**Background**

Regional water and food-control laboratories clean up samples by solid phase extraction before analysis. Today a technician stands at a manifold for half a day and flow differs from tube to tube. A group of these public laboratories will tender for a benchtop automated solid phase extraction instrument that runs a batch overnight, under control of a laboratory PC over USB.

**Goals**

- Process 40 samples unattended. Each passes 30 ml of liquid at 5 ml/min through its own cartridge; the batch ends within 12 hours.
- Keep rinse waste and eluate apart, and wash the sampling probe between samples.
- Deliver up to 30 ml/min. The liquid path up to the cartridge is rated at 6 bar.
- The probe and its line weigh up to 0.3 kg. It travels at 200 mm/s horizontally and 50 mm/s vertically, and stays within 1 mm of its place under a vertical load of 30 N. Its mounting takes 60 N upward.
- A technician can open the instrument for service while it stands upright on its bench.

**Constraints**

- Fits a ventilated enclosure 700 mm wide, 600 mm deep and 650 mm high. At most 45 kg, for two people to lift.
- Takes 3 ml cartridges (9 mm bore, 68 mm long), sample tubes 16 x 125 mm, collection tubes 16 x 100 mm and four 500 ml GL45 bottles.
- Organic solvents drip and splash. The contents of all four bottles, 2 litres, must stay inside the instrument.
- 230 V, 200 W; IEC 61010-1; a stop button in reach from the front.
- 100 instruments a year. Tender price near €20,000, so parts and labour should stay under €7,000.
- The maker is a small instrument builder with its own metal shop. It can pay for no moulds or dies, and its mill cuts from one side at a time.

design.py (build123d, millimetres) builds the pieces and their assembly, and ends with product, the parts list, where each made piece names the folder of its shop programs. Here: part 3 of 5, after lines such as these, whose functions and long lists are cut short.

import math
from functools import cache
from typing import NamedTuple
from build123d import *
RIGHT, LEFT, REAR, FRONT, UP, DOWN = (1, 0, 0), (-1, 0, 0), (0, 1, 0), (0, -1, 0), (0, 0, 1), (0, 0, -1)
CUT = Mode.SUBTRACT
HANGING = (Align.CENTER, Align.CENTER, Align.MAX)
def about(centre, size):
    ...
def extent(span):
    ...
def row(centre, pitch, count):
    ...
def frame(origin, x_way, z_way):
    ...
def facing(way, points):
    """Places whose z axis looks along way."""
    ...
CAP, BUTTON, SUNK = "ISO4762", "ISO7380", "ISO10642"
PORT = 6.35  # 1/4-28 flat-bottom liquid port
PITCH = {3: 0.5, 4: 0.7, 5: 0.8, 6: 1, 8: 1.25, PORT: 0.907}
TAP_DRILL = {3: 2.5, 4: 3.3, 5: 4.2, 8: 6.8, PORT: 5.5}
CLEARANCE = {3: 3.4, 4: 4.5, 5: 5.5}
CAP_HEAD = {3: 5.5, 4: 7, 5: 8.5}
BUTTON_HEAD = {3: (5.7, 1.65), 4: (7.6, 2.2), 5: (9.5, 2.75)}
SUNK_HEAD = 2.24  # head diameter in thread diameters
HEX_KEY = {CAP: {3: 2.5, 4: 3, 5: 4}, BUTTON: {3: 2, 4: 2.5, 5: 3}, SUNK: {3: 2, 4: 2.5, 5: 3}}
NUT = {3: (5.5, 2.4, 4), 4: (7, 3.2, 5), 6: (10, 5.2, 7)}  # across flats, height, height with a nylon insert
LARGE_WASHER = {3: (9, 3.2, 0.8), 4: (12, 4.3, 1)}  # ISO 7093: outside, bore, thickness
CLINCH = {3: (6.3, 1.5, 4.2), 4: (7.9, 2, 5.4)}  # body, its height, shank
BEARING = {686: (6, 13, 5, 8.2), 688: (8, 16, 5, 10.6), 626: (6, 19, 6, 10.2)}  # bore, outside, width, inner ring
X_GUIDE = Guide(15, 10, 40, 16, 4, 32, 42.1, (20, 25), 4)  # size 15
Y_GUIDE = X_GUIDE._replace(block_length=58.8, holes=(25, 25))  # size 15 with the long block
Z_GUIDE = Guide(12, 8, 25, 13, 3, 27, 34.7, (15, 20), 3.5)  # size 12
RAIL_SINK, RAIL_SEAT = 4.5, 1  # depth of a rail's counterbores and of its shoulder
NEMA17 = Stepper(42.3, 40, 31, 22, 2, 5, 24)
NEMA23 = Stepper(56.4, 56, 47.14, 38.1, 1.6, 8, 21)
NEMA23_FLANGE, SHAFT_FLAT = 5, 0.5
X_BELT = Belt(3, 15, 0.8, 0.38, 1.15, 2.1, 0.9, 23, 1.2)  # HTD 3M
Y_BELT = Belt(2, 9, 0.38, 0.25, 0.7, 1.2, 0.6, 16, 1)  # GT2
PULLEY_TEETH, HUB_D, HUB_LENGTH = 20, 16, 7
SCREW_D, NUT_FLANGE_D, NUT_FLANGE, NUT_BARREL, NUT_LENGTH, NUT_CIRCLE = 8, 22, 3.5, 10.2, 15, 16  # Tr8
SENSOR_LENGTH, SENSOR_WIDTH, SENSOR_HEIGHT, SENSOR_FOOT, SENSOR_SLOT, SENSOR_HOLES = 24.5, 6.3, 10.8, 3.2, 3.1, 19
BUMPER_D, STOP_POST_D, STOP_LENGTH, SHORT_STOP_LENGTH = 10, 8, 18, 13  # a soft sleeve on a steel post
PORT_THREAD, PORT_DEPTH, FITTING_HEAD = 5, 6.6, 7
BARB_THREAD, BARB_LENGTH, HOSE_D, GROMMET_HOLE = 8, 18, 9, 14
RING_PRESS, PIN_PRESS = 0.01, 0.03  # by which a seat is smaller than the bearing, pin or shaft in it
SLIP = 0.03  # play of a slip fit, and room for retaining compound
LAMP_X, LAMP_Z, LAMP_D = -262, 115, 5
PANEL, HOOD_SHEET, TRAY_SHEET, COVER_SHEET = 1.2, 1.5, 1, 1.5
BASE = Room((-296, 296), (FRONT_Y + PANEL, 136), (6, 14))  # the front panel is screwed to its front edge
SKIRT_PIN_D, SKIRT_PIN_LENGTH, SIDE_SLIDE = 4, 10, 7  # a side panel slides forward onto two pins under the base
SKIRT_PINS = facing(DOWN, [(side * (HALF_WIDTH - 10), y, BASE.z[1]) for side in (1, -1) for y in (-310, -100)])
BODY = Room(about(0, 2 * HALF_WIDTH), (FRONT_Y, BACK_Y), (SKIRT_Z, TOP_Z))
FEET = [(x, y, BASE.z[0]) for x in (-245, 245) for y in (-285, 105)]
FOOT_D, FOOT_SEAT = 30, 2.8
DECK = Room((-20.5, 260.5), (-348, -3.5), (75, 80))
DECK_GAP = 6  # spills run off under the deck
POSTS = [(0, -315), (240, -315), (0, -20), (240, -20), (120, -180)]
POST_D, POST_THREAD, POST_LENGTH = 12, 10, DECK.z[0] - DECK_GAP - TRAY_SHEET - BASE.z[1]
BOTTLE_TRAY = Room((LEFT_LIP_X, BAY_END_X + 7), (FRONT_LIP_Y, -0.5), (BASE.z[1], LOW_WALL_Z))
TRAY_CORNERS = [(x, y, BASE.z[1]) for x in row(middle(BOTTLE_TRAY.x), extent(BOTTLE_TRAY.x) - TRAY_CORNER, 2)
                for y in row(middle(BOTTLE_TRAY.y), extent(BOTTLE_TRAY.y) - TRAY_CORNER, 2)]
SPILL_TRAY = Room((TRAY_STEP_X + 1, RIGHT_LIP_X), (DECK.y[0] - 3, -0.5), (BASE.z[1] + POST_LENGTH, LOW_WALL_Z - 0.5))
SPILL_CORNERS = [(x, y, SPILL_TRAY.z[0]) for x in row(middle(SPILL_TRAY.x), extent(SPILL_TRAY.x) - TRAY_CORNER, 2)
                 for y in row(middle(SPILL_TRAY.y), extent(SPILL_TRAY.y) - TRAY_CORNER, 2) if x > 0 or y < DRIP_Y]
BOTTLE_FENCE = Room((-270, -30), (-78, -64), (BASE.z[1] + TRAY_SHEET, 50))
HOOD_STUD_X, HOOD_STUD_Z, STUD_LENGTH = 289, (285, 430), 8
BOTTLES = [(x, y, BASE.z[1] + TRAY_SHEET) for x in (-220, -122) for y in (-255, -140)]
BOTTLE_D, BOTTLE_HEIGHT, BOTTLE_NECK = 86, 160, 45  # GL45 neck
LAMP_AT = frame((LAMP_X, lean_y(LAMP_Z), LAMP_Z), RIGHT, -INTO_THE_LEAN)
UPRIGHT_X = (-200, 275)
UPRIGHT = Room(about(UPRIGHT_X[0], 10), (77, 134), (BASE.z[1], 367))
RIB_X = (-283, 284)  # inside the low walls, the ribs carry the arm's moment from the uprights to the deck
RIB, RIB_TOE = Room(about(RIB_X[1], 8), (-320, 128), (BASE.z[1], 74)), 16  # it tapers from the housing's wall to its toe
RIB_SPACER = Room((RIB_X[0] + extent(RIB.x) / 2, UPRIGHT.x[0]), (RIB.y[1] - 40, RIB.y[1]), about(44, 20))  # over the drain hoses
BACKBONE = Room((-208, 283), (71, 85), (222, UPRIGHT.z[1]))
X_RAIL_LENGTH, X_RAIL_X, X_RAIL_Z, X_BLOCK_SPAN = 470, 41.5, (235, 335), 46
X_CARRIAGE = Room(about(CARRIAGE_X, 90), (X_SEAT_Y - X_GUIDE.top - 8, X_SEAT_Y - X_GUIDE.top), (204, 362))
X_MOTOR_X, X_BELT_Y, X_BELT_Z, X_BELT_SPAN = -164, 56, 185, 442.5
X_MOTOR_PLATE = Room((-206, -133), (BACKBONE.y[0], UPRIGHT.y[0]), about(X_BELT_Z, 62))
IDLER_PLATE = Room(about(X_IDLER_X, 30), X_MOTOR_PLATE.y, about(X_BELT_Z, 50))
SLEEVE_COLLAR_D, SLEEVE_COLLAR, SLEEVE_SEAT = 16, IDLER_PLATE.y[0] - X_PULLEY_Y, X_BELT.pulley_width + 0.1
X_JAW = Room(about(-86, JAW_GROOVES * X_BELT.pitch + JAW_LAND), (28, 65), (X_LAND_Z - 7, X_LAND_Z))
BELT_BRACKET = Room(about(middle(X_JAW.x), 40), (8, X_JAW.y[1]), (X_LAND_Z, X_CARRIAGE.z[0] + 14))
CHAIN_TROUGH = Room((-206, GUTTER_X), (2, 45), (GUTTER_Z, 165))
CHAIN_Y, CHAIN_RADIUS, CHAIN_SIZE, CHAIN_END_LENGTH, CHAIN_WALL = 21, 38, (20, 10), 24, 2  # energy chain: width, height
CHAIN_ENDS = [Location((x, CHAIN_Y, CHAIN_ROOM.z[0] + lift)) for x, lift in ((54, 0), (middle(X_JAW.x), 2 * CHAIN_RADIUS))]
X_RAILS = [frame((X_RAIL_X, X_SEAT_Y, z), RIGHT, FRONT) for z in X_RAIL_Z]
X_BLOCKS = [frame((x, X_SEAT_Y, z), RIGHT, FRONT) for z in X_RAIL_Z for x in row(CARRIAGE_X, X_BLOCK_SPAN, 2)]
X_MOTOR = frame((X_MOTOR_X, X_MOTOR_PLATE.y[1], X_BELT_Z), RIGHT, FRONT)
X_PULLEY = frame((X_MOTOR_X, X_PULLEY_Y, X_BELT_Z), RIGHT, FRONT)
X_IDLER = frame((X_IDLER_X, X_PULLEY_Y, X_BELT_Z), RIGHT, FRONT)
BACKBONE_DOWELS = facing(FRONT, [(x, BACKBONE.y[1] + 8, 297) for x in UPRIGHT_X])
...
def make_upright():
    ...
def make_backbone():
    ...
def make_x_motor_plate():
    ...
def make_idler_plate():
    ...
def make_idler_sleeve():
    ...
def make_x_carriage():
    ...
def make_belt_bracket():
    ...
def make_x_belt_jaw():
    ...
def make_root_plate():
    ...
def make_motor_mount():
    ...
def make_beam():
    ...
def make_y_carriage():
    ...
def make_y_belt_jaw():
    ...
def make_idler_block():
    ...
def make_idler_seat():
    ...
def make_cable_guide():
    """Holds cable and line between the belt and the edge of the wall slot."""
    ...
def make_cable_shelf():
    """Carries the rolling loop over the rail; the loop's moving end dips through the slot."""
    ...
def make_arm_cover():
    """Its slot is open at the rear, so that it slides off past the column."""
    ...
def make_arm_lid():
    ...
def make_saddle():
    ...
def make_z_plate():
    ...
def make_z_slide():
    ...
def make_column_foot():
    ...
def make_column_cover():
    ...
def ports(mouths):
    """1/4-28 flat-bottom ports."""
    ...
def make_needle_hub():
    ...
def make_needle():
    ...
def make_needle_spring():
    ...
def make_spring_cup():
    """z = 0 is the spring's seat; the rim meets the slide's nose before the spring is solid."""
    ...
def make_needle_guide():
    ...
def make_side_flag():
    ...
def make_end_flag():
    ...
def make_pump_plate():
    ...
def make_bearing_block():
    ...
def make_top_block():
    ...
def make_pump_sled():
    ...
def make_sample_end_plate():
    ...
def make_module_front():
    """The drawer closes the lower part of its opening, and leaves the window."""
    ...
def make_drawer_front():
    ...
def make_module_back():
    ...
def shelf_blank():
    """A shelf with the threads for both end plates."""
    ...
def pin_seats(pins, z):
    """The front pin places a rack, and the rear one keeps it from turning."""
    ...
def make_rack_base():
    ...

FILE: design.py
def make_module_base():
    """The drawer slides in its channel."""
    with BuildPart() as base:
        block(*MODULE_BASE)
        block(about(0, WINDOW_WIDTH), (-END_PLATE, COLLECTION_RACK.y[1] + 0.5), COLLECTION_RACK.z, CUT, DRAWER_CORNER)
        pin_seats(EXTRACTOR_PINS, MODULE_BASE.z)
        with datum(EXTRACTORS[0]):
            thread(MODULE_BASE_SCREWS)
    return base.part


def make_sample_shelf():
    with BuildPart() as shelf:
        shelf_blank()
        holes([Location((x, y, SHELF / 2)) for x in COLUMNS for y in SAMPLE_ROWS], TUBE_HOLE, SHELF)
    return shelf.part


def make_carrier_rod():
    with BuildPart() as rod:
        add(tapped_bar(ROD_D, extent(MODULE_INSIDE), ROD_SCREWS.m, ROD_THREAD))
        with Locations(*[(0, 0, station - END_PLATE) for station in (COLLECTION_Y, CARRIER_Y)]):
            Cylinder(ROD_D / 2, DETENT_WIDTH, mode=CUT)
            Cylinder(DETENT_D / 2, DETENT_WIDTH)
    return rod.part


def make_knob():
    with BuildPart() as knob:
        boss(KNOB_D, (0, KNOB_LENGTH))
        chamfer(knob.edges().group_by(Axis.Z)[-1], 1)
        tapped([Rot(180, 0, 0)], KNOB_SCREWS.m, ROD_THREAD)
    return knob.part


def make_cartridge_carrier():
    with BuildPart() as carrier:
        block(about(0, MODULE_WIDTH), about(0, CARRIER_LENGTH), (-CARRIER_HEIGHT, 0), radius=2)
        holes([Location((x, y, 0)) for x in COLUMNS for y in CARRIER_ROWS], CARTRIDGE_D + 0.2, CARRIER_HEIGHT)
        holes(facing(FRONT, [(x, -CARRIER_LENGTH / 2, ROD_Z - MODULE_HEIGHT - ROD_HOLE_DROP) for x in ROD_X]), ROD_HOLE, CARRIER_LENGTH)
        holes(facing(DOWN, [(x, 0, -CARRIER_HEIGHT) for x in ROD_X]), 3, CARRIER_HEIGHT / 2)  # for the ball plungers
        with Locations((0, DRAG_Y, 0)):  # the needle drags the carrier by this hole
            CounterSinkHole(DRAG_HOLE / 2, DRAG_MOUTH / 2, CARRIER_HEIGHT, 90)
        holes(BUFFER_SEATS, 4, 5)
    return carrier.part


def make_waste_trough():
    x, y, z = TROUGH
    back = y[1] - TROUGH_BACK
    with BuildPart() as trough:
        block(*TROUGH, radius=3)
        block((x[0] + TROUGH_WALL, x[1] - TROUGH_WALL), (y[0] + TROUGH_WALL, back), (TROUGH_FLOOR_Z, z[1]), CUT, 6.5)
        block(about(0, SUMP[0]), (back - SUMP[1], back), (TROUGH_FLOOR_Z - SUMP[2], TROUGH_FLOOR_Z), CUT, 6.5)
        holes([TROUGH_OUTLET], BARB_THREAD, TROUGH_BACK)
        with datum(EXTRACTORS[0]):
            thread(TROUGH_SCREWS, TROUGH_BACK)
    return trough.part


def make_collection_rack():
    with BuildPart() as rack:
        block(*COLLECTION_RACK, radius=DRAWER_CORNER)
        holes([Location((x, COLLECTION_Y + y, COLLECTION_RACK.z[1])) for x in COLUMNS for y in CARRIER_ROWS], TUBE_HOLE,
              extent(COLLECTION_RACK.z) - RACK_FLOOR)
        with datum(EXTRACTORS[0]):
            thread(COLLECTION_SCREWS)
    return rack.part


def make_wash_well():
    x, y, z = WELL
    with BuildPart() as well, datum(WELL.at):
        block(*WELL, radius=3)
        block((x[0] + 3, x[1] - 3), (y[0] + 3, y[1] - 3), (z[1] - WELL_BASIN, z[1]), CUT, 4.5)
        holes([WASH_TUBE], WASH_TUBE_D + 0.2, extent(z))  # solvent rises in the tube round the needle and overflows
        holes([WASH_TUBE], *WASH_SEAL_SEAT)
        with Locations(WASH_TUBE):
            seat = WASH_SEAL_SEAT[0] / 2
            Cone(seat, seat + SEAL_LEAD * math.tan(math.radians(SEAL_LEAD_ANGLE)), SEAL_LEAD, align=HANGING, mode=CUT)
        holes([WELL_OUTLET], TAP_DRILL[BARB_THREAD], extent(z))
        holes([WELL_OUTLET], BARB_THREAD, BARB_THREAD + 2)
        thread(WELL_SCREWS)
    return well.part


def make_wash_stand():
    with BuildPart() as stand, datum(WELL_STAND.at):
        block(*WELL_STAND)
        block(about(WELL_DRAIN_X, HOSE_D + 2), WELL_STAND.y, about(HOSE_Z + 5, 26), CUT, 5, Axis.Y)  # for the drain hose
        clearance(WELL_SCREWS)
        thread(STAND_SCREWS)
    return stand.part


# Bought parts
def hexagon(flats, z, mode=Mode.ADD):
    with BuildSketch(Plane.XY.offset(z[0])) as outline:
        RegularPolygon(flats / 2, 6, major_radius=False)
    extrude(outline.sketch, extent(z), mode=mode)


def turned(*profile):
    """A body of revolution from (radius, height) points."""
    with BuildPart() as body:
        with BuildSketch(Plane.XZ):
            Polygon(*profile, align=None)
        revolve(axis=Axis.Z)
    return body.part


def ring(d, bore, z):
    return turned((bore / 2, z[0]), (d / 2, z[0]), (d / 2, z[1]), (bore / 2, z[1]))


@cache
def make_screw(standard, m, length):
    with BuildPart() as screw:
        if standard == CAP:
            top = m
            boss(CAP_HEAD[m], (0, top))
        elif standard == BUTTON:
            d, top = BUTTON_HEAD[m]
            with BuildSketch(Plane.XZ):
                with BuildLine():
                    Polyline((0.55 * m, top), (0, top), (0, 0), (d / 2, 0), (d / 2, 0.3))
                    RadiusArc((d / 2, 0.3), (0.55 * m, top), -d / 2)
                make_face()
            revolve(axis=Axis.Z)
        else:
            top = 0
            Cone(m / 2, SUNK_HEAD * m / 2, (SUNK_HEAD - 1) * m / 2, align=HANGING)
        boss(m, (-length, 0))
        hexagon(HEX_KEY[standard][m], (top - 0.35 * m, top), CUT)
    return screw.part


def screw(screws):
    return make_screw(screws.standard, screws.m, screws.length)


def make_set_screw():
    with BuildPart() as grub:
        boss(3, (-SET_SCREW_LENGTH, 0))
        hexagon(1.5, (-1.5, 0), CUT)
    return grub.part


def make_nut(m, insert=False):
    flats, height, with_insert = NUT[m]
    with BuildPart() as nut:
        hexagon(flats, (0, height))
        if insert:
            boss(0.9 * flats, (height, with_insert))
        boss(m, (0, with_insert), CUT)
    return nut.part


def make_large_washer(m):
    d, bore, thickness = LARGE_WASHER[m]
    return ring(d, bore, (0, thickness))


def make_stop_post(length):
    return ring(STOP_POST_D, 4.3, (0, length))


def make_bumper(length):
    """A piece of tube, stretched over its post."""
    return ring(BUMPER_D, STOP_POST_D - 0.5, (0, length))


def make_ball_plunger():
    """z = 0 is the nose."""
    with BuildPart() as body:
        boss(3, (-BALL_PLUNGER_LENGTH, 0))
        boss(BALL_D + 0.02, (-4, 0), CUT)
        block(about(0, 3), about(0, 0.4), (-BALL_PLUNGER_LENGTH, 0.5 - BALL_PLUNGER_LENGTH), CUT)
    return body.part


def make_plunger_ball():
    with BuildPart() as ball:
        Sphere(BALL_D / 2)
    return ball.part


def make_hub_clip():
    with BuildPart() as clip:
        boss(CLIP_D, (0, CLIP))
        boss(CLIP_GROOVE_D, (0, CLIP), CUT)
        block((0, CLIP_D), about(0, CLIP_MOUTH), (0, CLIP), CUT)
    return clip.part


def make_chain_end():
    width, height = CHAIN_SIZE
    with BuildPart() as end:
        block(about(0, CHAIN_END_LENGTH), about(0, width), (0, height))
        block(about(0, CHAIN_END_LENGTH), about(0, width - 2 * CHAIN_WALL), (CHAIN_WALL, height), CUT)
        with datum(CHAIN_ENDS[0]):
            clearance(CHAIN_SCREWS)
    return end.part


def make_column_socket():
    length, width, height = SOCKET_SIZE
    with BuildPart() as socket:
        block(about(0, length), about(0, width), (0, height))
        block(about(0, 7), (-SOCKET_EAR[0] - 3.5, 0), (0, SOCKET_EAR[1]), radius=2)
        block(about(0, length - 3), about(0, width - 3), (2, height), CUT)
        holes(SOCKET_SCREWS.seats, CLEARANCE[3], SOCKET_EAR[1])
    return socket.part


def make_step_module():
    """z = 0 is the controller board."""
    length, width, thickness = STEP_MODULE_SIZE
    side, height = HEAT_SINK
    top = STEP_MODULE_LIFT + thickness
    with BuildPart() as module:
        block(about(0, length), about(0, width), (STEP_MODULE_LIFT, top))
        for y in row(0, width - STEP_MODULE_LIFT, 2):  # pin headers
            block(about(0, length), about(y, STEP_MODULE_LIFT), (0, STEP_MODULE_LIFT))
        block(about(0, side), about(0, side), (top, top + height))
        for x in row(0, 2, 4):
            block(about(x, 1), about(0, side), (top + 2.5, top + height), CUT)
    return module.part


def make_wash_seal():
    with BuildPart() as seal:
        Torus((WASH_TUBE_D + WASH_SEAL_CORD) / 2, WASH_SEAL_CORD / 2)
    return seal.part


def make_clinch_nut(m):
    body, height, shank = CLINCH[m]
    return turned((m / 2, -0.9), (shank / 2, -0.9), (shank / 2, 0), (body / 2, 0), (body / 2, height), (m / 2, height))


def make_pin(d, length):
    return turned((0, 0), (d / 2 - 0.3, 0), (d / 2, 0.6), (d / 2, length - 0.6), (d / 2 - 0.3, length), (0, length))

def make_stud(m):
    return turned((0, 0), (m / 2, 0), (m / 2, STUD_LENGTH), (0, STUD_LENGTH))


def make_inner_ring(size):
    bore, _, width, shoulder = BEARING[size]
    return ring(shoulder, bore, (0, width))


def make_outer_ring(size):
    _, outside, width, shoulder = BEARING[size]
    shield, rim = shoulder / 2 + 0.05, (outside + shoulder) / 4 + 0.7
    return turned((shield, 0.4), (rim, 0.4), (rim, 0), (outside / 2, 0), (outside / 2, width), (rim, width), (rim, width - 0.4), (shield, width - 0.4))


def make_rubber_foot():
    return turned((2.15, 0), (FOOT_D / 2, 0), (FOOT_D / 2 - 1.5, -BASE.z[0]), (4.5, -BASE.z[0]), (4.5, -FOOT_SEAT), (2.15, -FOOT_SEAT))


def make_grommet(panel, hole=GROMMET_HOLE, passing=HOSE_D):
    groove, rim, bore = hole / 2, hole / 2 + 2, (passing + 1) / 2
    return turned((bore, 2), (rim, 2), (rim, 0), (groove, 0), (groove, -panel), (groove + 0.7, -panel), (groove - 0.5, -panel - 2), (bore, -panel - 2))


def rail_bar(guide, length, play, mode):
    w, h = guide.width / 2 + play, guide.height
    with BuildSketch(Plane.YZ) as profile:
        half = [(w, -play), (w, 0.45 * h), (w - 1.2, 0.58 * h), (w - 1.2, 0.68 * h), (w, 0.8 * h), (w, h + play)]
        Polygon(*half, *[(-y, z) for y, z in half[::-1]], align=None)
    extrude(profile.sketch, length / 2, both=True, mode=mode)


def make_rail(guide, length):
    with BuildPart() as rail:
        rail_bar(guide, length, 0, Mode.ADD)
        with Locations(*[(x, 0, guide.height) for x in rail_holes(guide, length)]):
            CounterBoreHole(1.75, 3, RAIL_SINK)
    return rail.part


def make_rail_block(guide):
    with BuildPart() as runner:
        block(about(0, guide.block_length - 14), about(0, guide.block_width), (guide.gap, guide.top))
        block(about(0, guide.block_length), about(0, guide.block_width - 1), (guide.gap, guide.top - 0.6))  # end caps with wipers
        rail_bar(guide, guide.block_length, 0.1, CUT)
        holes(grid(*guide.holes, guide.top), 3, guide.thread_depth)
    return runner.part


def rotor_room(motor):
    return motor.side / 2 + 4, (9 - motor.length, -8)


def make_stepper_case(motor, shaft):
    """End caps and stator; the leads come out at +x."""
    side = about(0, motor.side)
    with BuildPart() as case:
        with BuildSketch() as cap:
            Rectangle(motor.side, motor.side)
            chamfer(cap.vertices(), 4.5 if motor is NEMA17 else 2)
        extrude(amount=-motor.length)
        boss(motor.pilot, (0, motor.pilot_height))
        if motor is NEMA17:
            holes(grid(motor.holes, motor.holes, 0), 3, 4.5)
            with PolarLocations(motor.side / math.sqrt(2), 4, 45):  # the stator is cut back between the caps
                block(about(0, 8.5), about(0, 20), rotor_room(motor)[1], CUT)
        else:
            holes(grid(motor.holes, motor.holes, 0), 5.1, NEMA23_FLANGE)
            with Locations(*grid(motor.side, motor.side, -NEMA23_FLANGE)):
                block(about(0, 19), about(0, 19), (-motor.length, 0), CUT, 4.8)
        block((side[1], side[1] + 1.5), about(0, 10), (2 - motor.length, 8 - motor.length))
        boss(*rotor_room(motor), CUT)
        boss(shaft + 0.1, (3 - motor.length, motor.pilot_height), CUT)
    return case.part


def make_stepper_rotor(motor, shaft, length, flat=True):
    bore, (low, high) = rotor_room(motor)
    with BuildPart() as rotor:
        boss(shaft, (3.1 - motor.length, length))
        chamfer(rotor.edges().group_by(Axis.Z)[-1], 0.3)
        boss(bore - 0.3, (low + 0.1, high - 0.1))
        if flat:
            block((shaft / 2 - SHAFT_FLAT, shaft), about(0, shaft), (5, length), CUT)
    return rotor.part


def make_z_lead_screw():
    """The motor's shaft; its end is ground for the steady bearing."""
    journal = (Z_SCREW_LENGTH - 8, Z_SCREW_LENGTH)
    with BuildPart() as spindle:
        add(make_stepper_rotor(NEMA17, SCREW_D, journal[0], flat=False))
        boss(BEARING[688][0] - SLIP, (journal[0] - 1, journal[1]))
        chamfer(spindle.edges().group_by(Axis.Z)[-1], 0.3)
    return spindle.part


def make_screw_nut(hole):
    with BuildPart() as nut:
        boss(NUT_FLANGE_D, (0, NUT_FLANGE))
        boss(NUT_BARREL, (NUT_FLANGE + 1.5 - NUT_LENGTH, NUT_FLANGE + 1.5))
        boss(SCREW_D + 0.1, about(0, 2 * NUT_LENGTH), CUT)
        holes(grid(NUT_SQUARE, NUT_SQUARE, NUT_FLANGE), hole, NUT_FLANGE)
    return nut.part


def make_pump_screw():
    end = -PUMP_JOURNAL - PUMP_STUB
    with BuildPart() as spindle:
        boss(SCREW_D, (0, PUMP_SCREW_LENGTH))
        boss(BEARING[626][0], (-PUMP_JOURNAL, 0))
        boss(NEMA17.shaft, (end, -PUMP_JOURNAL))
        block((NEMA17.shaft / 2 - SHAFT_FLAT, SCREW_D), about(0, SCREW_D), (end, -PUMP_JOURNAL - 1), CUT)
    return spindle.part


def make_coupling():
    with BuildPart() as coupling:
        boss(COUPLING_D, (0, COUPLING_LENGTH))
        boss(NEMA17.shaft + 0.02, (0, COUPLING_LENGTH), CUT)
        for side, z in zip((1, -1, 1, -1), row(COUPLING_LENGTH / 2, 2, 4)):  # the cuts that let it flex
            block(about(side * COUPLING_D / 2, COUPLING_D), about(0, COUPLING_D), about(z, 0.6), CUT)
        holes(facing(RIGHT, [(COUPLING_D / 2, 0, z) for z in COUPLING_SCREW_Z]), 3, COUPLING_D / 2)
    return coupling.part


def make_pulley(belt, bore, hub=True):
    """A toothed pulley; z = 0 is the outer face of the flange next to its hub."""
    rim, width = belt.radius - belt.land, belt.pulley_width
    root, mouth, floor = rim - belt.tooth_height - 0.05, belt.tooth_root / 2, belt.tooth_tip / 2 + 0.05
    with BuildPart() as pulley:
        with BuildSketch():
            Circle(rim)
            with PolarLocations(0, PULLEY_TEETH, 180 / PULLEY_TEETH):
                Polygon((root, -floor), (rim, -mouth), (rim, mouth), (root, floor), align=None, mode=CUT)
        extrude(amount=width)
        boss(belt.flange_d, (0, belt.flange))
        boss(belt.flange_d, (width - belt.flange, width))
        if hub:
            boss(HUB_D, (-HUB_LENGTH, 0))
            holes(facing(RIGHT, [(HUB_D / 2, 0, -HUB_LENGTH / 2)]), 3, HUB_D / 2)
        boss(bore, (-HUB_LENGTH, width), CUT)
    return pulley.part


def make_x_idler():
    _, outside, width, _ = BEARING[686]
    with BuildPart() as idler:
        add(make_pulley(X_BELT, outside - 1.3, hub=False))
        holes([Rot(180, 0, 0), Location((0, 0, X_BELT.pulley_width))], outside - RING_PRESS, width)
    return idler.part


def make_y_idler():
    with BuildPart() as idler:
        add(make_pulley(Y_BELT, 6.1, hub=False))
        boss(8.1, (0.9, Y_BELT.pulley_width - 0.9), CUT)
    return idler.part


def make_y_idler_core():
    width = Y_BELT.pulley_width
    return turned((1.55, -0.5), (3, -0.5), (3, 1), (4, 1), (4, width - 1), (3, width - 1), (3, width + 0.5), (1.55, width + 0.5))


def make_belt(belt, span):
    """An endless belt round two like pulleys, the second at +x."""
    half_turn = math.pi * belt.radius

    def point(s, h):
        side, s = (1, s) if s < span + half_turn else (-1, s - span - half_turn)
        a, r = max(s - span, 0) / belt.radius, belt.radius + h
        return span / 2 + side * (min(s, span) - span / 2 + r * math.sin(a)), side * r * math.cos(a)

    root, tip = -belt.land, -belt.land - belt.tooth_height
    tooth = ((-belt.tooth_root / 2, root), (-belt.tooth_tip / 2, tip), (belt.tooth_tip / 2, tip), (belt.tooth_root / 2, root))
    teeth = round(2 * span / belt.pitch) + PULLEY_TEETH
    inside = Wire.make_polygon([point((k + 0.5) * belt.pitch + s, h) for k in range(teeth) for s, h in tooth])
    with BuildSketch() as back:
        SlotCenterPoint((span / 2, 0), (span, 0), 2 * (belt.radius + belt.back))
    with BuildPart() as loop:
        add(Solid.extrude(Face(back.wire(), [inside]), (0, 0, belt.width)), clean=False)
    return loop.part


def make_home_sensor():
    with BuildPart() as sensor:
        block(about(0, SENSOR_LENGTH), about(0, SENSOR_WIDTH), (0, SENSOR_FOOT))
        block(about(0, 11.9), about(0, SENSOR_WIDTH), (0, SENSOR_HEIGHT))
        block(about(0, SENSOR_SLOT), about(0, SENSOR_WIDTH), (SENSOR_FOOT, SENSOR_HEIGHT), CUT)
        holes(SENSOR_SCREWS.seats, 3.3, SENSOR_FOOT)
    return sensor.part


def make_fitting(line):
    with BuildPart() as fitting:
        hexagon(7, (0.5, FITTING_HEAD))
        boss(PORT, (0.7 - PORT_THREAD, 0.5))
        boss(4.5, (-PORT_DEPTH, 0))  # ferrule
        boss(line, (-PORT_DEPTH, FITTING_HEAD), CUT)
    return fitting.part


def make_barb():
    with BuildPart() as barb:
        hexagon(11, (0, 4))
        add(turned((0, 1.5 - BARB_THREAD), (4, 1.5 - BARB_THREAD), (4, 1), (3, 1), (3, 12), (3.6, 12), (2.9, BARB_LENGTH), (0, BARB_LENGTH)))
        boss(4.8, (-BARB_THREAD, BARB_LENGTH), CUT)
    return barb.part


def unit_flange(studs, height):
    """The flange by which a valve or sensor hangs on two studs behind the wall."""
    block(about(0, studs + 9), about(0, height), (-UNIT_FLANGE, 0), radius=3)
    holes([Location((x, 0, 0)) for x in row(0, studs, 2)], CLEARANCE[3], UNIT_FLANGE)


def make_selector_body():
    with BuildPart() as selector:
        boss(SELECTOR_D, (0, HEAD_LENGTH))
        chamfer(selector.edges().group_by(Axis.Z)[-1], 2)
        unit_flange(SELECTOR_STUDS, NEMA17.side)
        block(about(0, NEMA17.side), about(0, NEMA17.side), (-SELECTOR_DRIVE, 0), radius=4)
        ports(SELECTOR_MOUTHS)
        holes(SELECTOR_MOUTHS[:-1], 1.2, SELECTOR_D / 2 - 5)
        with PolarLocations(5.5, SELECTOR_PORTS, 180 / SELECTOR_PORTS):
            boss(1.2, (10, HEAD_PORT + 0.5), CUT)
        boss(1.2, (10, HEAD_LENGTH), CUT)
        boss(16.1, (3.95, 10.05), CUT)
        boss(6.1, (-30, 4), CUT)
        boss(24.2, (-50.1, -29.9), CUT)
    return selector.part


def make_selector_rotor():
    with BuildPart() as rotor:
        boss(16, (4, 10))
        boss(6, (-30, 4))
        boss(24, (-50, -30))
        with Locations(Rot(0, 0, 2.5 * 360 / SELECTOR_PORTS)):  # the groove from the middle to one port
            block((-0.6, 6.1), about(0, 1.2), (9, 10), CUT)
    return rotor.part


def make_pressure_sensor():
    with BuildPart() as gauge:
        boss(GAUGE_D, (0, HEAD_LENGTH))
        chamfer(gauge.edges().group_by(Axis.Z)[-1], 1.5)
        unit_flange(GAUGE_STUDS, GAUGE_D + 4)
        boss(GAUGE_D, (-GAUGE_BODY, 0))
        ports(GAUGE_MOUTHS)
        holes(GAUGE_MOUTHS[:1], 1.2, GAUGE_D)
    return gauge.part


def make_syringe_valve():
    with BuildPart() as valve, datum(VALVE.at):
        block(*VALVE, radius=2, axis=Axis.Y)
        ports([*VALVE_MOUTHS, SYRINGE_MOUTH])
        holes([*VALVE_MOUTHS, SYRINGE_MOUTH], 1.2, VALVE_PORT_Z - VALVE.z[0] + 2)
        clearance(VALVE_SCREWS)
    return valve.part


def make_relief_valve():
    """z = 0 is the face of the port that it screws into; its way down to the tray is drawn shut."""
    with BuildPart() as relief:
        block(RELIEF_HEIGHT, about(0, 14), (0.5, 15), radius=2, axis=Axis.X)
        boss(PORT, (0.7 - PORT_THREAD, 0.5))
        boss(4.5, (-PORT_DEPTH, 0))
        boss(1.2, (-PORT_DEPTH, RELIEF_PORT + 0.6), CUT)
        ports(RELIEF_MOUTHS)
        holes(RELIEF_MOUTHS[:1], 1.2, RELIEF_HEIGHT[1] + 0.6)
    return relief.part


def make_syringe_barrel():
    """z = 0 is the shoulder that seats on the valve."""
    r, bore = BARREL_D / 2, BARREL_BORE / 2
    return turned((0.6, PORT_DEPTH), (2.25, PORT_DEPTH), (2.25, PORT_THREAD - 0.7), (PORT / 2, PORT_THREAD - 0.7), (PORT / 2, 0), (r, 0),
                  (r, -BARREL_LENGTH), (bore, -BARREL_LENGTH), (bore, -BARREL_HEAD), (0.6, -BARREL_HEAD))


def make_syringe_plunger():
    """z = 0 is the collar that stands on the sled's fork."""
    tip, r = VALVE.z[0] - BARREL_HEAD - PLUNGER_RANGE[1] - PLUNGER_GAP - SLED.z[0] - FORK_HEIGHT, BARREL_BORE / 2 - 0.02
    stud = -FORK_HEIGHT - 10
    return turned((0, stud), (2, stud), (2, 0), (5, 0), (5, 6), (3, 6), (3, tip - 8), (r, tip - 8), (r, tip), (0, tip))


def make_knurled_nut():
    return turned((2, 0), (4, 0), (4, 5.2), (8, 5.2), (8, 9.2), (2, 9.2))


def make_thumb_screw():
    with BuildPart() as thumb:
        boss(8, (0, 5))
        with PolarLocations(4, 16):
            boss(0.8, (0, 5), CUT)
        boss(3, (-THUMB_SCREW_LENGTH, 0))
    return thumb.part


def make_holding_coil():
    r, turns, bore, end = COIL_D / 2, COIL_D / 2 - COIL_RIM, CLEARANCE[3] / 2, COIL_LENGTH - UNIT_FLANGE
    return turned((bore, 0), (r, 0), (r, UNIT_FLANGE), (turns, UNIT_FLANGE), (turns, end), (r, end), (r, COIL_LENGTH), (r - 12, COIL_LENGTH),
                  (r - 12, UNIT_FLANGE), (bore, UNIT_FLANGE))


def make_tube(length):
    r = TUBE_D / 2
    with BuildPart() as tube:
        with BuildSketch(Plane.XZ):
            with BuildLine():
                Polyline((r, r), (r, length), (r - 1, length), (r - 1, r))
                RadiusArc((r - 1, r), (0, 1), r - 1)
                Line((0, 1), (0, 0))
                RadiusArc((0, 0), (r, r), -r)
            make_face()
        revolve(axis=Axis.Z)
    return tube.part


def make_wash_tube():
    """z = 0 is the underside of its rim."""
    r, rim = WASH_TUBE_D / 2, WASH_RIM_D / 2
    return turned((r - 1, 1), (rim, 1), (rim, 0), (r, 0), (r, 2 - WASH_TUBE_LENGTH), (r - 2, -WASH_TUBE_LENGTH), (0, -WASH_TUBE_LENGTH),
                  (0, 1 - WASH_TUBE_LENGTH), (r - 2.4, 1 - WASH_TUBE_LENGTH), (r - 1, 2.4 - WASH_TUBE_LENGTH))


def make_cartridge():
    r, bore, cone = CARTRIDGE_D / 2, CARTRIDGE_BORE / 2, 1 - CARTRIDGE_LENGTH + 9
    return turned((bore, 1), (r + 1, 1), (r + 1, 0), (r, 0), (r, cone + 2), (2.1, cone), (1.9, cone - 9), (1, cone - 9), (1, cone + 3), (bore, cone + 3))


def make_seal_cap():
    bore, plug, rim = CAP_BORE / 2, (CARTRIDGE_BORE + CAP_GRIP) / 2, SEAL_CAP_D / 2
    throat = CAP_TOP - (CAP_MOUTH / 2 - bore) / math.tan(math.radians(TIP_ANGLE))
    return turned((CAP_MOUTH / 2, CAP_TOP), (rim, CAP_TOP), (rim, 1), (plug, 1), (plug, -6), (plug - 0.4, -7), (bore, -7), (bore, throat))


def make_carrier_buffer():
    return turned((0, -4), (1.8, -4), (2.2, -3), (2.2, 0), (BUFFER_D / 2, 0), (BUFFER_D / 2, CARRIER_BUFFER), (0, CARRIER_BUFFER))


def make_bottle():
    r, neck, shoulder, top = BOTTLE_D / 2, BOTTLE_NECK / 2, BOTTLE_HEIGHT - 58, BOTTLE_HEIGHT - 3
    with BuildPart() as bottle:
        with BuildSketch(Plane.XZ) as wall:
            Polygon((0, 0), (r, 0), (r, shoulder), (neck, shoulder + 30), (neck, top), (neck - 3, top), (neck - 3, shoulder + 29),
                    (r - 2.5, shoulder - 1), (r - 2.5, 3), (0, 3), align=None)
            fillet(wall.vertices().filter_by_position(Axis.X, r - 3, r), 8)
        revolve(axis=Axis.Z)
    return bottle.part


def make_bottle_cap():
    neck, top = BOTTLE_NECK / 2, BOTTLE_HEIGHT
    return turned((1.5, top), (neck + 3, top), (neck + 4.5, top - 2), (neck + 4.5, top - 22), (neck, top - 22), (neck, top - 3), (1.5, top - 3))


def make_power_supply():
    length, width, height = SUPPLY_SIZE
    with BuildPart() as supply:
        block((-length / 2, length / 2 - 17), about(0, width), (0, height))
        block(about(0, length), about(0, width), (0, 1.5))
        block((length / 2 - 17, length / 2 - 2), (SUPPLY_TERMINALS[0] - 5.5, SUPPLY_TERMINALS[-1] + 5.5), (0, height - 13))
        with Locations(*[(length / 2 - 8.5, y, 0) for y in SUPPLY_TERMINALS]):
            boss(6.6, (0, height - 10.5))
        with Locations(*[(x, 0, 0) for x in row(-8.5, 12, 15)]):  # vents
            block(about(0, 5), about(0, width - 20), (height - 1, height), CUT)
        holes([seat * Rot(180, 0, 0) for seat in grid(*SUPPLY_HOLES, 0)], 4, 4.5)
    return supply.part


def make_stepper_driver():
    length, width, height = DRIVER_SIZE
    with BuildPart() as driver:
        block(about(0, length), about(0, width), (0, UNIT_FLANGE))
        block(about(0, length - 18), about(0, width), (0, height))
        block(about(0, 80), (width / 2, width / 2 + 10), (12, 26))  # terminals
        holes(DRIVER_SCREWS.seats, CLEARANCE[4], UNIT_FLANGE)
    return driver.part


def make_mains_inlet():
    with BuildPart() as inlet:
        block(about(0, 31), about(0, 51.5), (0, UNIT_FLANGE), radius=2)
        block(about(0, 50), about(0, 12), (0, UNIT_FLANGE), radius=5)
        block(about(0, INLET_CUT[0] - 0.4), about(0, INLET_CUT[1] - 0.4), (-24, 0), radius=2.3)
        block(about(0, 24.6), about(-13.5, 16.6), (-13.5, UNIT_FLANGE), CUT, 2)
        block(about(0, 17.6), about(14, 12.6), (0, UNIT_FLANGE + 2))  # rocker
        with Locations((-7, -15.5), (7, -15.5), (0, -11.5)):
            block(about(0, 2), about(0, 4), (-32, 1.5))  # pins and their tabs
        with datum(INLET):
            clearance(INLET_SCREWS)
    return inlet.part


def make_fan():
    with BuildPart() as fan:
        block(about(0, FAN_SIDE), about(0, FAN_SIDE), (0, FAN_DEPTH), radius=4)
        boss(FAN_SIDE - 3, (0, FAN_DEPTH), CUT)
        boss(31, (0, FAN_DEPTH - 1))
        with PolarLocations(0, 3):
            block((0, FAN_SIDE / 2 - 1), about(0, 3), (0, 3))
        with PolarLocations(0, 7), Locations(Location((20, 0, 14), (45, 0, 0))):
            Box(12, 18, 1)
        holes(grid(FAN_HOLES, FAN_HOLES, FAN_DEPTH), 4.3, FAN_DEPTH)
    return fan.part


def make_usb_socket():
    with BuildPart() as socket:
        block(about(0, USB_HOLES + 9), about(0, 14), (0, 7), radius=5)
        block(about(0, 18), about(0, 14), (0, 26), radius=2)
        block(about(0, 8.5), about(0, 7.8), (0, 9), CUT)
        holes(facing(DOWN, [(x, 0, 0) for x in row(0, USB_HOLES, 2)]), 3, 7)
    return socket.part


def make_stop_button():
    return turned((0, -STOP_DEPTH), (7.5, -STOP_DEPTH), (7.5, -10), (8, -10), (8, 0), (10, 0), (10, 5), (6.5, 5), (6.5, 13), (15, 13), (15, 21), (11, 26), (0, 27))


def make_lamp():
    return turned((0, -12), (LAMP_D / 2, -12), (LAMP_D / 2, 0), (LAMP_D / 2 + 1, 0), (LAMP_D / 2, 1), (0, 1.5))


# Lists for the product
def copies(name, *numbers):
    return [f"{name}-{number}" for number in numbers]


def first(name, count):
    return copies(name, *range(1, count + 1))


def all_of(screws, numbers=None):
    return copies(screws.name, *(numbers or range(1, len(screws.places) + 1)))


def put(names, way=UP, travel=100):
    return {"put": [names] if isinstance(names, str) else names, "from": list(way), "travel": travel}


def lead(names, *moves):
    return {"put": [names] if isinstance(names, str) else names, "path": [list(move) for move in moves]}


def start(*names):
    return {"put": list(names)}


def group(name, *steps):
    return {"group": name, "steps": [one for step in steps for one in (step if isinstance(step, list) else [step])]}


def axis_of(place):
    return tuple(round(value, 4) + 0 for value in Plane(place).z_dir)


def fitting_in(name, places, travel, numbers=None):
    """Steps that bring copies in along their own axes."""
    ways = {}
    for number in numbers or range(1, len(places) + 1):
        ways.setdefault(axis_of(places[number - 1]), []).extend(copies(name, number))
    return [put(names, way, travel) for way, names in ways.items()]


def screwing(screws, numbers=None, travel=5):
    return fitting_in(screws.name, screws.places, screws.length + travel, numbers)


def share(index, count):
    """The copy numbers of the index-th set of count."""
    return range(index * count + 1, (index + 1) * count + 1)


def made(material, finish, *names):
    return {name: {"folder": name.lower().replace(" ", "_"), "material": material, "finish": finish} for name in names}


def bought(name, material, finish, grams, threads=(), **more):
    return {"bought": name, "material": material, "finish": finish, "grams": grams, **({"threads": list(threads)} if threads else {}), **more}


def threads_at(mouths, d, depth, male=False, pitch=None):
    return [{"male": male, "d": d, "pitch": pitch or PITCH[d], "from": [round(v, 3) for v in mouth.position],
             "to": [round(v, 3) for v in (mouth * Pos(0, 0, -depth)).position]} for mouth in mouths]


def cable(d, finish, *runs, bend=3.5):
    """A cable along straight runs, each a body and its corners, bent at so many diameters or at a corner's own radius."""
    corners = [(body, Vector(point[:3]), point[3] if point[3:] else bend * d) for body, *points in runs for point in dict.fromkeys(points)]
    ways = [(b[1] - a[1]).normalized() for a, b in zip(corners, corners[1:])]
    through = [(*corners[0][:2], ways[0])]
    for (body, point, radius), before, after in zip(corners[1:], ways, ways[1:]):
        setback = radius * math.tan(math.radians(before.get_angle(after)) / 2)
        through += [(body, point - before * setback, before), (body, point + after * setback, after)] if setback > 0.1 else [(body, point, after)]
    through.append((*corners[-1][:2], ways[-1]))
    kept = [b for a, b in zip([None] + through, through) if a is None or (b[1] - a[1]).dot(a[2]) > 0.5]
    return {"d": d, "finish": finish, "through": [[body, [round(v, 1) for v in point], [round(v, 3) for v in way]] for body, point, way in kept]}


def plug(name, *onward):
    """The corners of a lead that leaves a plug on the board for the back of the housing."""
    x, y, z = (BOARD * Pos(*PLUGS[name], BOARD_SIZE[2])).position
    return [(x, y, z), (x, onward[0][1], z), *[(x if a is None else a, b, z if c is None else c) for a, b, c in onward]]


def tip_of(mouth, *reaches):
    return [tuple((mouth * Pos(0, 0, reach)).position) for reach in reaches]


if __name__ == "__main__":
    upright, motor_mount, deck_post, rack_base = make_upright(), make_motor_mount(), make_deck_post(), make_rack_base()
    module_base, drawer_front, spill_corner, chain_end = make_module_base(), make_drawer_front(), make_spill_corner(), make_chain_end()
    side_flag, end_flag, sample_end_plate, sample_shelf = make_side_flag(), make_end_flag(), make_sample_end_plate(), make_sample_shelf()
    module_front, module_back, carrier_rod, knob = make_module_front(), make_module_back(), make_carrier_rod(), make_knob()
    carrier, trough, collection_rack, buffer = make_cartridge_carrier(), make_waste_trough(), make_collection_rack(), make_carrier_buffer()
    x_rail, x_block, sensor = make_rail(X_GUIDE, X_RAIL_LENGTH), make_rail_block(X_GUIDE), make_home_sensor()
    nema17, nema17_rotor = make_stepper_case(NEMA17, NEMA17.shaft), make_stepper_rotor(NEMA17, NEMA17.shaft, NEMA17.shaft_length)
    fitting, barb, set_screw, foot, grommet = make_fitting(LINE_D), make_barb(), make_set_screw(), make_rubber_foot(), make_grommet(HOOD_SHEET)
    stop_post, bumper, standoff = make_stop_post(STOP_LENGTH), make_bumper(STOP_LENGTH), ring(CLINCH[3][2], 3, (0, STANDOFF))
    ball_bush, guide_shaft = ring(BUSH_D, SHAFT_D + 0.04, (0, BUSH_LENGTH)), make_pin(SHAFT_D, SHAFT_LENGTH)
    sample_tube, collection_tube, cartridge, seal_cap = make_tube(SAMPLE_TUBE), make_tube(COLLECTION_TUBE), make_cartridge(), make_seal_cap()
    bottle, bottle_cap, tray_corner, base_rib = make_bottle(), make_bottle_cap(), make_tray_corner(), make_base_rib()
    nut3, nut4, clinch3, clinch4 = make_nut(3), make_nut(4), make_clinch_nut(3), make_clinch_nut(4)
    IDLER_BEARINGS = [X_IDLER, X_IDLER * Pos(0, 0, X_BELT.pulley_width - BEARING[686][2])]
    assembly = Compound(children=[
        BASE.at * make_base_plate(),  # Base plate-1
        *[Location(point) * foot for point in FEET],  # Rubber foot
        *[place * make_pin(SKIRT_PIN_D, SKIRT_PIN_LENGTH) for place in SKIRT_PINS],  # Skirt pin
        BODY.at * make_right_side_panel(),  # Right side panel-1
        BODY.at * make_left_side_panel(),  # Left side panel-1
        BODY.at * make_front_panel(),  # Front panel-1
        BODY.at * make_hood(),  # Hood-1
        BODY.at * make_back_panel(),  # Back panel-1
        BOTTLE_TRAY.at * make_bottle_tray(),  # Bottle tray-1
        *[Location(point) * tray_corner for point in TRAY_CORNERS],  # Tray corner
        BOTTLE_FENCE.at * make_bottle_fence(),  # Bottle fence-1
        SPILL_TRAY.at * make_spill_tray(),  # Spill tray-1
        *[Location(point) * spill_corner for point in SPILL_CORNERS],  # Spill corner
        *[Location((x, y, DECK.z[0])) * ring(POST_D, 4.3, (-DECK_GAP, 0)) for x, y in POSTS],  # Deck spacer
        DECK.at * make_deck(),  # Deck-1
        *[Location((x, y, BASE.z[1])) * deck_post for x, y in POSTS],  # Deck post
        *[place * make_pin(PIN_D, PIN_LENGTH) for place in DECK_PINS],  # Deck pin
        *[place * make_stud(3) for place in HOOD_STUDS + UNIT_STUDS],  # Hood stud
        *[place * nut3 for place in STUD_NUTS],  # Stud nut
        *[place * clinch3 for place in LIP_SCREWS.nuts + INLET_SCREWS.nuts],  # Small clinch nut
        *[place * clinch4 for place in CLINCH_NUTS],  # Clinch nut
        *[place * grommet for place in HOOD_GROMMETS],  # Hose grommet
        *[place * make_grommet(PANEL) for place in DRAIN_GROMMETS],  # Drain grommet
        LINE_GROMMET * make_grommet(HOOD_SHEET, LINE_HOLE, LINE_D),  # Line grommet-1
        *[UPRIGHT._replace(x=about(x, extent(UPRIGHT.x))).at * upright for x in UPRIGHT_X],  # Upright
        *[RIB._replace(x=about(x, extent(RIB.x))).at * base_rib for x in RIB_X],  # Base rib
        RIB_SPACER.at * make_rib_spacer(),  # Rib spacer-1
        BACKBONE.at * make_backbone(),  # Backbone-1
        *[place * make_pin(5, 16) for place in BACKBONE_DOWELS],  # Backbone dowel
        *[place * x_rail for place in X_RAILS],  # X rail
        *[place * x_block for place in X_BLOCKS],  # X block
        X_MOTOR_PLATE.at * make_x_motor_plate(),  # X motor plate-1
        X_MOTOR * make_stepper_case(NEMA23, NEMA23.shaft),  # X motor-1
        X_MOTOR * make_stepper_rotor(NEMA23, NEMA23.shaft, NEMA23.shaft_length),  # X rotor-1
        X_PULLEY * make_pulley(X_BELT, NEMA23.shaft + 0.02),  # X pulley-1
        IDLER_PLATE.at * make_idler_plate(),  # Idler plate-1
        X_IDLER * make_idler_sleeve(),  # Idler sleeve-1
        X_IDLER * Rot(0, 0, 180 / PULLEY_TEETH) * make_x_idler(),  # X idler-1
        *[place * make_inner_ring(686) for place in IDLER_BEARINGS],  # Idler inner ring
        *[place * make_outer_ring(686) for place in IDLER_BEARINGS],  # Idler outer ring
        X_IDLER * Pos(0, 0, SLEEVE_SEAT) * make_large_washer(3),  # Idler washer-1
        Location((Y_MOTOR_X, Y_IDLER_Y, IDLER_BLOCK.z[0]), (180, 0, 0)) * make_large_washer(3),  # Idler washer-2
        X_PULLEY * Pos(0, 0, X_BELT.flange + 0.5) * make_belt(X_BELT, X_BELT_SPAN),  # X belt-1
        X_CARRIAGE.at * make_x_carriage(),  # X carriage-1
        BELT_BRACKET.at * make_belt_bracket(),  # Belt bracket-1

        X_JAW.at * make_x_belt_jaw(),  # X belt jaw-1
        CHAIN_TROUGH.at * make_chain_trough(),  # Chain trough-1
        *[place * chain_end for place in CHAIN_ENDS],  # Chain end
        ROOT.at * make_root_plate(),  # Root plate-1
        *[place * make_pin(4, 12) for place in ROOT_DOWELS],  # Root dowel
        *[place * motor_mount for place in (Y_MOUNT, Z_MOUNT, PUMP_MOUNT)],  # Motor mount
        Y_MOTOR * nema17,  # Y motor-1
        Y_MOTOR * nema17_rotor,  # Y rotor-1
        Y_PULLEY * make_pulley(Y_BELT, NEMA17.shaft + 0.02),  # Y pulley-1
        Y_PULLEY * Location((0, 0, Y_BELT.flange + 0.5), (0, 0, -90)) * make_belt(Y_BELT, Y_BELT_SPAN),  # Y belt-1
        BEAM.at * make_beam(),  # Beam-1
        Y_RAIL * make_rail(Y_GUIDE, Y_RAIL_LENGTH),  # Y rail-1
        Y_BLOCK * make_rail_block(Y_GUIDE),  # Y block-1
        IDLER_BLOCK.at * make_idler_block(),  # Idler block-1
        Location((Y_MOTOR_X, Y_IDLER_Y, IDLER_BLOCK.z[1] - IDLER_SEAT)) * make_idler_seat(),  # Idler seat-1
        Y_IDLER * make_y_idler(),  # Y idler-1
        Y_IDLER * make_y_idler_core(),  # Y idler core-1
        Y_IDLER_SCREWS.nuts[0] * make_nut(3, insert=True),  # Y idler nut-1
        Y_CARRIAGE.at * make_y_carriage(),  # Y carriage-1
        Y_JAW.at * make_y_belt_jaw(),  # Y belt jaw-1
        CABLE_GUIDE.at * make_cable_guide(),  # Cable guide-1
        CABLE_SHELF.at * make_cable_shelf(),  # Cable shelf-1
        ARM.at * make_arm_cover(),  # Arm cover-1
        ARM_LID.at * make_arm_lid(),  # Arm lid-1
        SADDLE.at * make_saddle(),  # Saddle-1
        *[place * Pos(0, 0, -COLUMN_DOWEL_LENGTH / 2) * make_pin(COLUMN_DOWEL_D, COLUMN_DOWEL_LENGTH) for place in NECK_DOWELS + PLATE_DOWELS],  # Column dowel
        Z_PLATE.at * make_z_plate(),  # Z plate-1
        COLUMN_SOCKET * make_column_socket(),  # Column socket-1
        Z_RAIL * make_rail(Z_GUIDE, Z_RAIL_LENGTH),  # Z rail-1
        Z_BLOCK * make_rail_block(Z_GUIDE),  # Z block-1
        Z_MOTOR * make_stepper_case(NEMA17, SCREW_D),  # Z motor-1
        Z_MOTOR * make_z_lead_screw(),  # Z lead screw-1
        Z_NUT * make_screw_nut(3),  # Z nut-1
        Z_SLIDE.at * make_z_slide(),  # Z slide-1
        COLUMN_FOOT.at * make_column_foot(),  # Column foot-1
        Z_BEARING * make_inner_ring(688),  # Z inner ring-1
        Z_BEARING * make_outer_ring(688),  # Z outer ring-1
        COLUMN.at * make_column_cover(),  # Column cover-1
        Location((NEEDLE_X, NEEDLE_Y, COLUMN_FOOT.z[1])) * make_needle_guide(),  # Needle guide-1
        HUB * make_needle_hub(),  # Needle hub-1
        SPRING_SEAT * make_needle_spring(),  # Needle spring-1
        SPRING_SEAT * make_spring_cup(),  # Spring cup-1
        HUB * Location((0, 0, HUB_CLIP_Z), (0, 0, 90)) * make_hub_clip(),  # Hub clip-1
        Location((NEEDLE_X, NEEDLE_Y, NEEDLE_TIP_Z)) * make_needle(),  # Needle-1
        THUMB_SCREW * make_thumb_screw(),  # Thumb screw-1
        *[place * fitting for place in FITTINGS],  # Tube fitting
        *[place * make_fitting(COIL_LINE_D) for place in COIL_FITTINGS],  # Coil fitting
        *[place * sensor for place in SENSORS],  # Home sensor
        *[place * side_flag for place in SIDE_FLAGS],  # Side flag
        *[place * end_flag for place in END_FLAGS],  # End flag
        *[place * stop_post for place in BUMPERS],  # Stop post
        *[place * bumper for place in BUMPERS],  # Bumper
        *[place * make_stop_post(SHORT_STOP_LENGTH) for place in PUMP_BUMPERS],  # Pump stop post
        *[place * make_bumper(SHORT_STOP_LENGTH) for place in PUMP_BUMPERS],  # Pump bumper
        *[place * set_screw for place in SET_SCREWS],  # Set screw
        PUMP_PLATE.at * make_pump_plate(),  # Pump plate-1
        BEARING_BLOCK.at * make_bearing_block(),  # Bearing block-1
        TOP_BLOCK.at * make_top_block(),  # Top block-1
        SLED.at * make_pump_sled(),  # Pump sled-1
        *[Location((x, PUMP_Y, BEARING_BLOCK.z[0])) * guide_shaft for x in SHAFT_X],  # Guide shaft
        *[Location((x, PUMP_Y, z)) * ball_bush for z in (SLED.z[0], SLED.z[1] - BUSH_LENGTH) for x in SHAFT_X],  # Ball bush
        PUMP_SCREW * make_pump_screw(),  # Pump lead screw-1
        PUMP_NUT * make_screw_nut(3.5),  # Pump nut-1
        *[place * make_inner_ring(626) for place in PUMP_BEARINGS],  # Pump inner ring
        *[place * make_outer_ring(626) for place in PUMP_BEARINGS],  # Pump outer ring
        PUMP_BEARINGS[1] * Rot(180, 0, 0) * make_nut(6, insert=True),  # Bearing nut-1
        *[place * Pos(0, 0, -RETAINER_SCREWS.grip) * make_large_washer(4) for place in RETAINER_SCREWS.places],  # Retainer washer
        COUPLING * make_coupling(),  # Coupling-1
        PUMP_MOTOR * nema17,  # Pump motor-1
        PUMP_MOTOR * nema17_rotor,  # Pump rotor-1
        VALVE.at * make_syringe_valve(),  # Syringe valve-1
        RELIEF * make_relief_valve(),  # Relief valve-1
        Location((PUMP_X, SYRINGE_Y, VALVE.z[0])) * make_syringe_barrel(),  # Syringe barrel-1
        Location((PUMP_X, SYRINGE_Y, SLED.z[0] + FORK_HEIGHT)) * make_syringe_plunger(),  # Syringe plunger-1
        Location((PUMP_X, SYRINGE_Y, SLED.z[0]), (180, 0, 0)) * make_knurled_nut(),  # Plunger nut-1
        SELECTOR * make_selector_body(),  # Selector valve-1
        SELECTOR * make_selector_rotor(),  # Selector rotor-1
        GAUGE * make_pressure_sensor(),  # Pressure sensor-1
        COIL_STUD * Pos(0, 0, HOOD_SHEET) * make_holding_coil(),  # Holding coil-1
        SAMPLE_MODULE * Pos(0, 0, RACK_BASE_Z) * rack_base,  # Rack base-1
        SAMPLE_MODULE * Pos(0, 0, SAMPLE_FLOOR_Z) * rack_base,  # Sample floor-1
        *[SAMPLE_MODULE * Pos(0, 0, z) * sample_shelf for z in SAMPLE_SHELF_Z],  # Sample shelf
        *[SAMPLE_MODULE * end * sample_end_plate for end in (Location(), Location((0, MODULE_DEPTH, 0), (0, 0, 180)))],  # Sample end plate
        *[module * module_base for module in EXTRACTORS],  # Module base
        *[module * module_front for module in EXTRACTORS],  # Module front
        *[module * drawer_front for module in EXTRACTORS],  # Drawer front
        *[module * Pos(0, MODULE_INSIDE[1], 0) * module_back for module in EXTRACTORS],  # Module back
        *[module * frame((0, 0, KNOB_Z), RIGHT, FRONT) * knob for module in EXTRACTORS],  # Knob
        *[module * frame((x, END_PLATE, ROD_Z), RIGHT, REAR) * carrier_rod for module in EXTRACTORS for x in ROD_X],  # Carrier rod
        *[place * carrier for place in CARRIERS],  # Cartridge carrier
        *[place * seat * buffer for place in CARRIERS for seat in BUFFER_SEATS],  # Carrier buffer
        *[place * seat * make_ball_plunger() for place in CARRIERS for seat in BALL_PLUNGERS],  # Ball plunger
        *[place * seat * Pos(0, 0, BALL_OUT - BALL_D / 2) * make_plunger_ball() for place in CARRIERS for seat in BALL_PLUNGERS],  # Plunger ball
        *[module * trough for module in EXTRACTORS],  # Waste trough
        *[module * collection_rack for module in EXTRACTORS],  # Collection rack
        *[place * cartridge for place in CARTRIDGES],  # Cartridge
        *[place * seal_cap for place in CARTRIDGES],  # Seal cap
        *[place * sample_tube for place in SAMPLE_TUBES],  # Sample tube
        *[place * collection_tube for place in COLLECTION_TUBES],  # Collection tube
        *[Location(point) * bottle for point in BOTTLES],  # Solvent bottle
        *[Location(point) * bottle_cap for point in BOTTLES],  # Bottle cap
        WELL.at * make_wash_well(),  # Wash well-1
        WASH_TUBE * make_wash_tube(),  # Wash tube-1
        WASH_TUBE * Pos(0, 0, WASH_SEAL_CORD / 2 - WASH_SEAL_SEAT[1]) * make_wash_seal(),  # Wash seal-1
        WELL_STAND.at * make_wash_stand(),  # Wash stand-1
        *[place * barb for place in BARBS],  # Hose barb
        PARTITION.at * make_partition(),  # Partition-1
        *[place * standoff for place in STANDOFFS],  # Standoff
        BOARD * make_controller_board(),  # Controller board-1
        *[BOARD * Pos(x, y, BOARD_SIZE[2]) * make_step_module() for x, y in STEP_MODULE_AT],  # Driver module
        SUPPLY_PLATE.at * make_supply_plate(),  # Supply plate-1
        SUPPLY * make_power_supply(),  # Power supply-1
        DRIVER * make_stepper_driver(),  # X driver-1
        INLET * make_mains_inlet(),  # Mains inlet-1
        FAN * make_fan(),  # Fan-1
        *[place * make_nut(4, insert=True) for place in FAN_SCREWS.nuts],  # Fan nut
        USB * make_usb_socket(),  # USB socket-1
        STOP_BUTTON * make_stop_button(),  # Stop button-1
        STOP_BUTTON * Pos(0, 0, -PANEL) * ring(20, 16, (-4, 0)),  # Stop button ring-1
        LAMP_AT * make_lamp(),  # Lamp-1
        LAMP_AT * Pos(0, 0, -PANEL) * ring(8, LAMP_D, (-2, 0)),  # Lamp ring-1
        *[place * make_stud(4) for place in EARTH_STUDS],  # Earth stud
        *[place * ring(LUG_D, 4.3, (0, LUG)) for place in EARTH_LUGS],  # Earth lug
        *[place * Pos(0, 0, LUG) * nut4 for place in EARTH_LUGS[:-1]],  # Earth nut
        *[place * screw(FOOT_SCREWS) for place in FOOT_SCREWS.places],  # Foot screw
        *[place * screw(UPRIGHT_SCREWS) for place in UPRIGHT_SCREWS.places],  # Upright screw
        *[place * screw(RIB_SCREWS) for place in RIB_SCREWS.places],  # Rib screw
        *[place * screw(RIB_SIDE_SCREWS) for place in RIB_SIDE_SCREWS.places],  # Rib side screw
        *[place * screw(RIB_SPACER_SCREWS) for place in RIB_SPACER_SCREWS.places],  # Rib spacer screw
        *[place * screw(POST_SCREWS) for place in POST_SCREWS.places],  # Post screw
        *[place * screw(DECK_SCREWS) for place in DECK_SCREWS.places],  # Deck screw
        *[place * screw(SKIRT_SCREWS) for place in SKIRT_SCREWS.places],  # Skirt screw
        *[place * screw(HOOD_SCREWS) for place in HOOD_SCREWS.places],  # Hood screw
        *[place * screw(BACK_SCREWS) for place in BACK_SCREWS.places],  # Back screw
        *[place * screw(RIDGE_SCREWS) for place in RIDGE_SCREWS.places],  # Ridge screw
        *[place * screw(LIP_SCREWS) for place in LIP_SCREWS.places],  # Lip screw
        *[place * screw(BACKBONE_SCREWS) for place in BACKBONE_SCREWS.places],  # Backbone screw
        *[place * screw(X_RAIL_SCREWS) for place in X_RAIL_SCREWS.places],  # X rail screw
        *[place * screw(X_BLOCK_SCREWS) for place in X_BLOCK_SCREWS.places],  # X block screw
        *[place * screw(DRIVE_PLATE_SCREWS) for place in DRIVE_PLATE_SCREWS.places],  # Drive plate screw
        *[place * screw(X_MOTOR_SCREWS) for place in X_MOTOR_SCREWS.places],  # X motor screw
        *[place * screw(X_IDLER_SCREWS) for place in X_IDLER_SCREWS.places],  # X idler screw
        *[place * screw(BRACKET_SCREWS) for place in BRACKET_SCREWS.places],  # Bracket screw
        *[place * screw(CHAIN_SCREWS) for place in CHAIN_SCREWS.places],  # Chain screw
        *[place * screw(CHAIN_TROUGH_SCREWS) for place in CHAIN_TROUGH_SCREWS.places],  # Chain trough screw
        *[place * screw(X_JAW_SCREWS) for place in X_JAW_SCREWS.places],  # X jaw screw
        *[place * screw(ROOT_SCREWS) for place in ROOT_SCREWS.places],  # Root screw
        *[place * screw(Y_MOUNT_SCREWS) for place in Y_MOUNT_SCREWS.places],  # Y mount screw
        *[place * screw(MOUNT_SCREWS) for place in MOUNT_SCREWS.places],  # Mount screw
        *[place * screw(MOTOR_SCREWS) for place in MOTOR_SCREWS.places],  # Motor screw
        *[place * screw(BEAM_SCREWS) for place in BEAM_SCREWS.places],  # Beam screw
        *[place * screw(Y_RAIL_SCREWS) for place in Y_RAIL_SCREWS.places],  # Y rail screw
        *[place * screw(Y_BLOCK_SCREWS) for place in Y_BLOCK_SCREWS.places],  # Y block screw
        *[place * screw(Y_JAW_SCREWS) for place in Y_JAW_SCREWS.places],  # Y jaw screw
        *[place * screw(IDLER_BLOCK_SCREWS) for place in IDLER_BLOCK_SCREWS.places],  # Idler block screw
        *[place * screw(Y_IDLER_SCREWS) for place in Y_IDLER_SCREWS.places],  # Y idler screw
        *[place * screw(ARM_COVER_SCREWS) for place in ARM_COVER_SCREWS.places],  # Arm cover screw
        *[place * screw(ARM_LIP_SCREWS) for place in ARM_LIP_SCREWS.places],  # Arm lip screw
        *[place * screw(CABLE_SHELF_SCREWS) for place in CABLE_SHELF_SCREWS.places],  # Cable shelf screw
        *[place * screw(CABLE_GUIDE_SCREWS) for place in CABLE_GUIDE_SCREWS.places],  # Cable guide screw
        *[place * screw(ARM_LID_SCREWS) for place in ARM_LID_SCREWS.places],  # Arm lid screw
        *[place * screw(NECK_SCREWS) for place in NECK_SCREWS.places],  # Neck screw
        *[place * screw(SADDLE_SCREWS) for place in SADDLE_SCREWS.places],  # Saddle screw
        *[place * screw(Z_RAIL_SCREWS) for place in Z_RAIL_SCREWS.places],  # Z rail screw
        *[place * screw(Z_BLOCK_SCREWS) for place in Z_BLOCK_SCREWS.places],  # Z block screw
        *[place * screw(Z_NUT_SCREWS) for place in Z_NUT_SCREWS.places],  # Z nut screw
        *[place * screw(COLUMN_FOOT_SCREWS) for place in COLUMN_FOOT_SCREWS.places],  # Column foot screw
        *[place * screw(COLUMN_COVER_SCREWS) for place in COLUMN_COVER_SCREWS.places],  # Column cover screw
        *[place * screw(SOCKET_SCREWS) for place in SOCKET_SCREWS.places],  # Socket screw
        *[place * screw(SENSOR_SCREWS) for place in SENSOR_SCREWS.places],  # Sensor screw

        *[place * screw(SIDE_FLAG_SCREWS) for place in SIDE_FLAG_SCREWS.places],  # Side flag screw
        *[place * screw(END_FLAG_SCREWS) for place in END_FLAG_SCREWS.places],  # End flag screw
        *[place * screw(STOP_SCREWS) for place in STOP_SCREWS.places],  # Stop screw
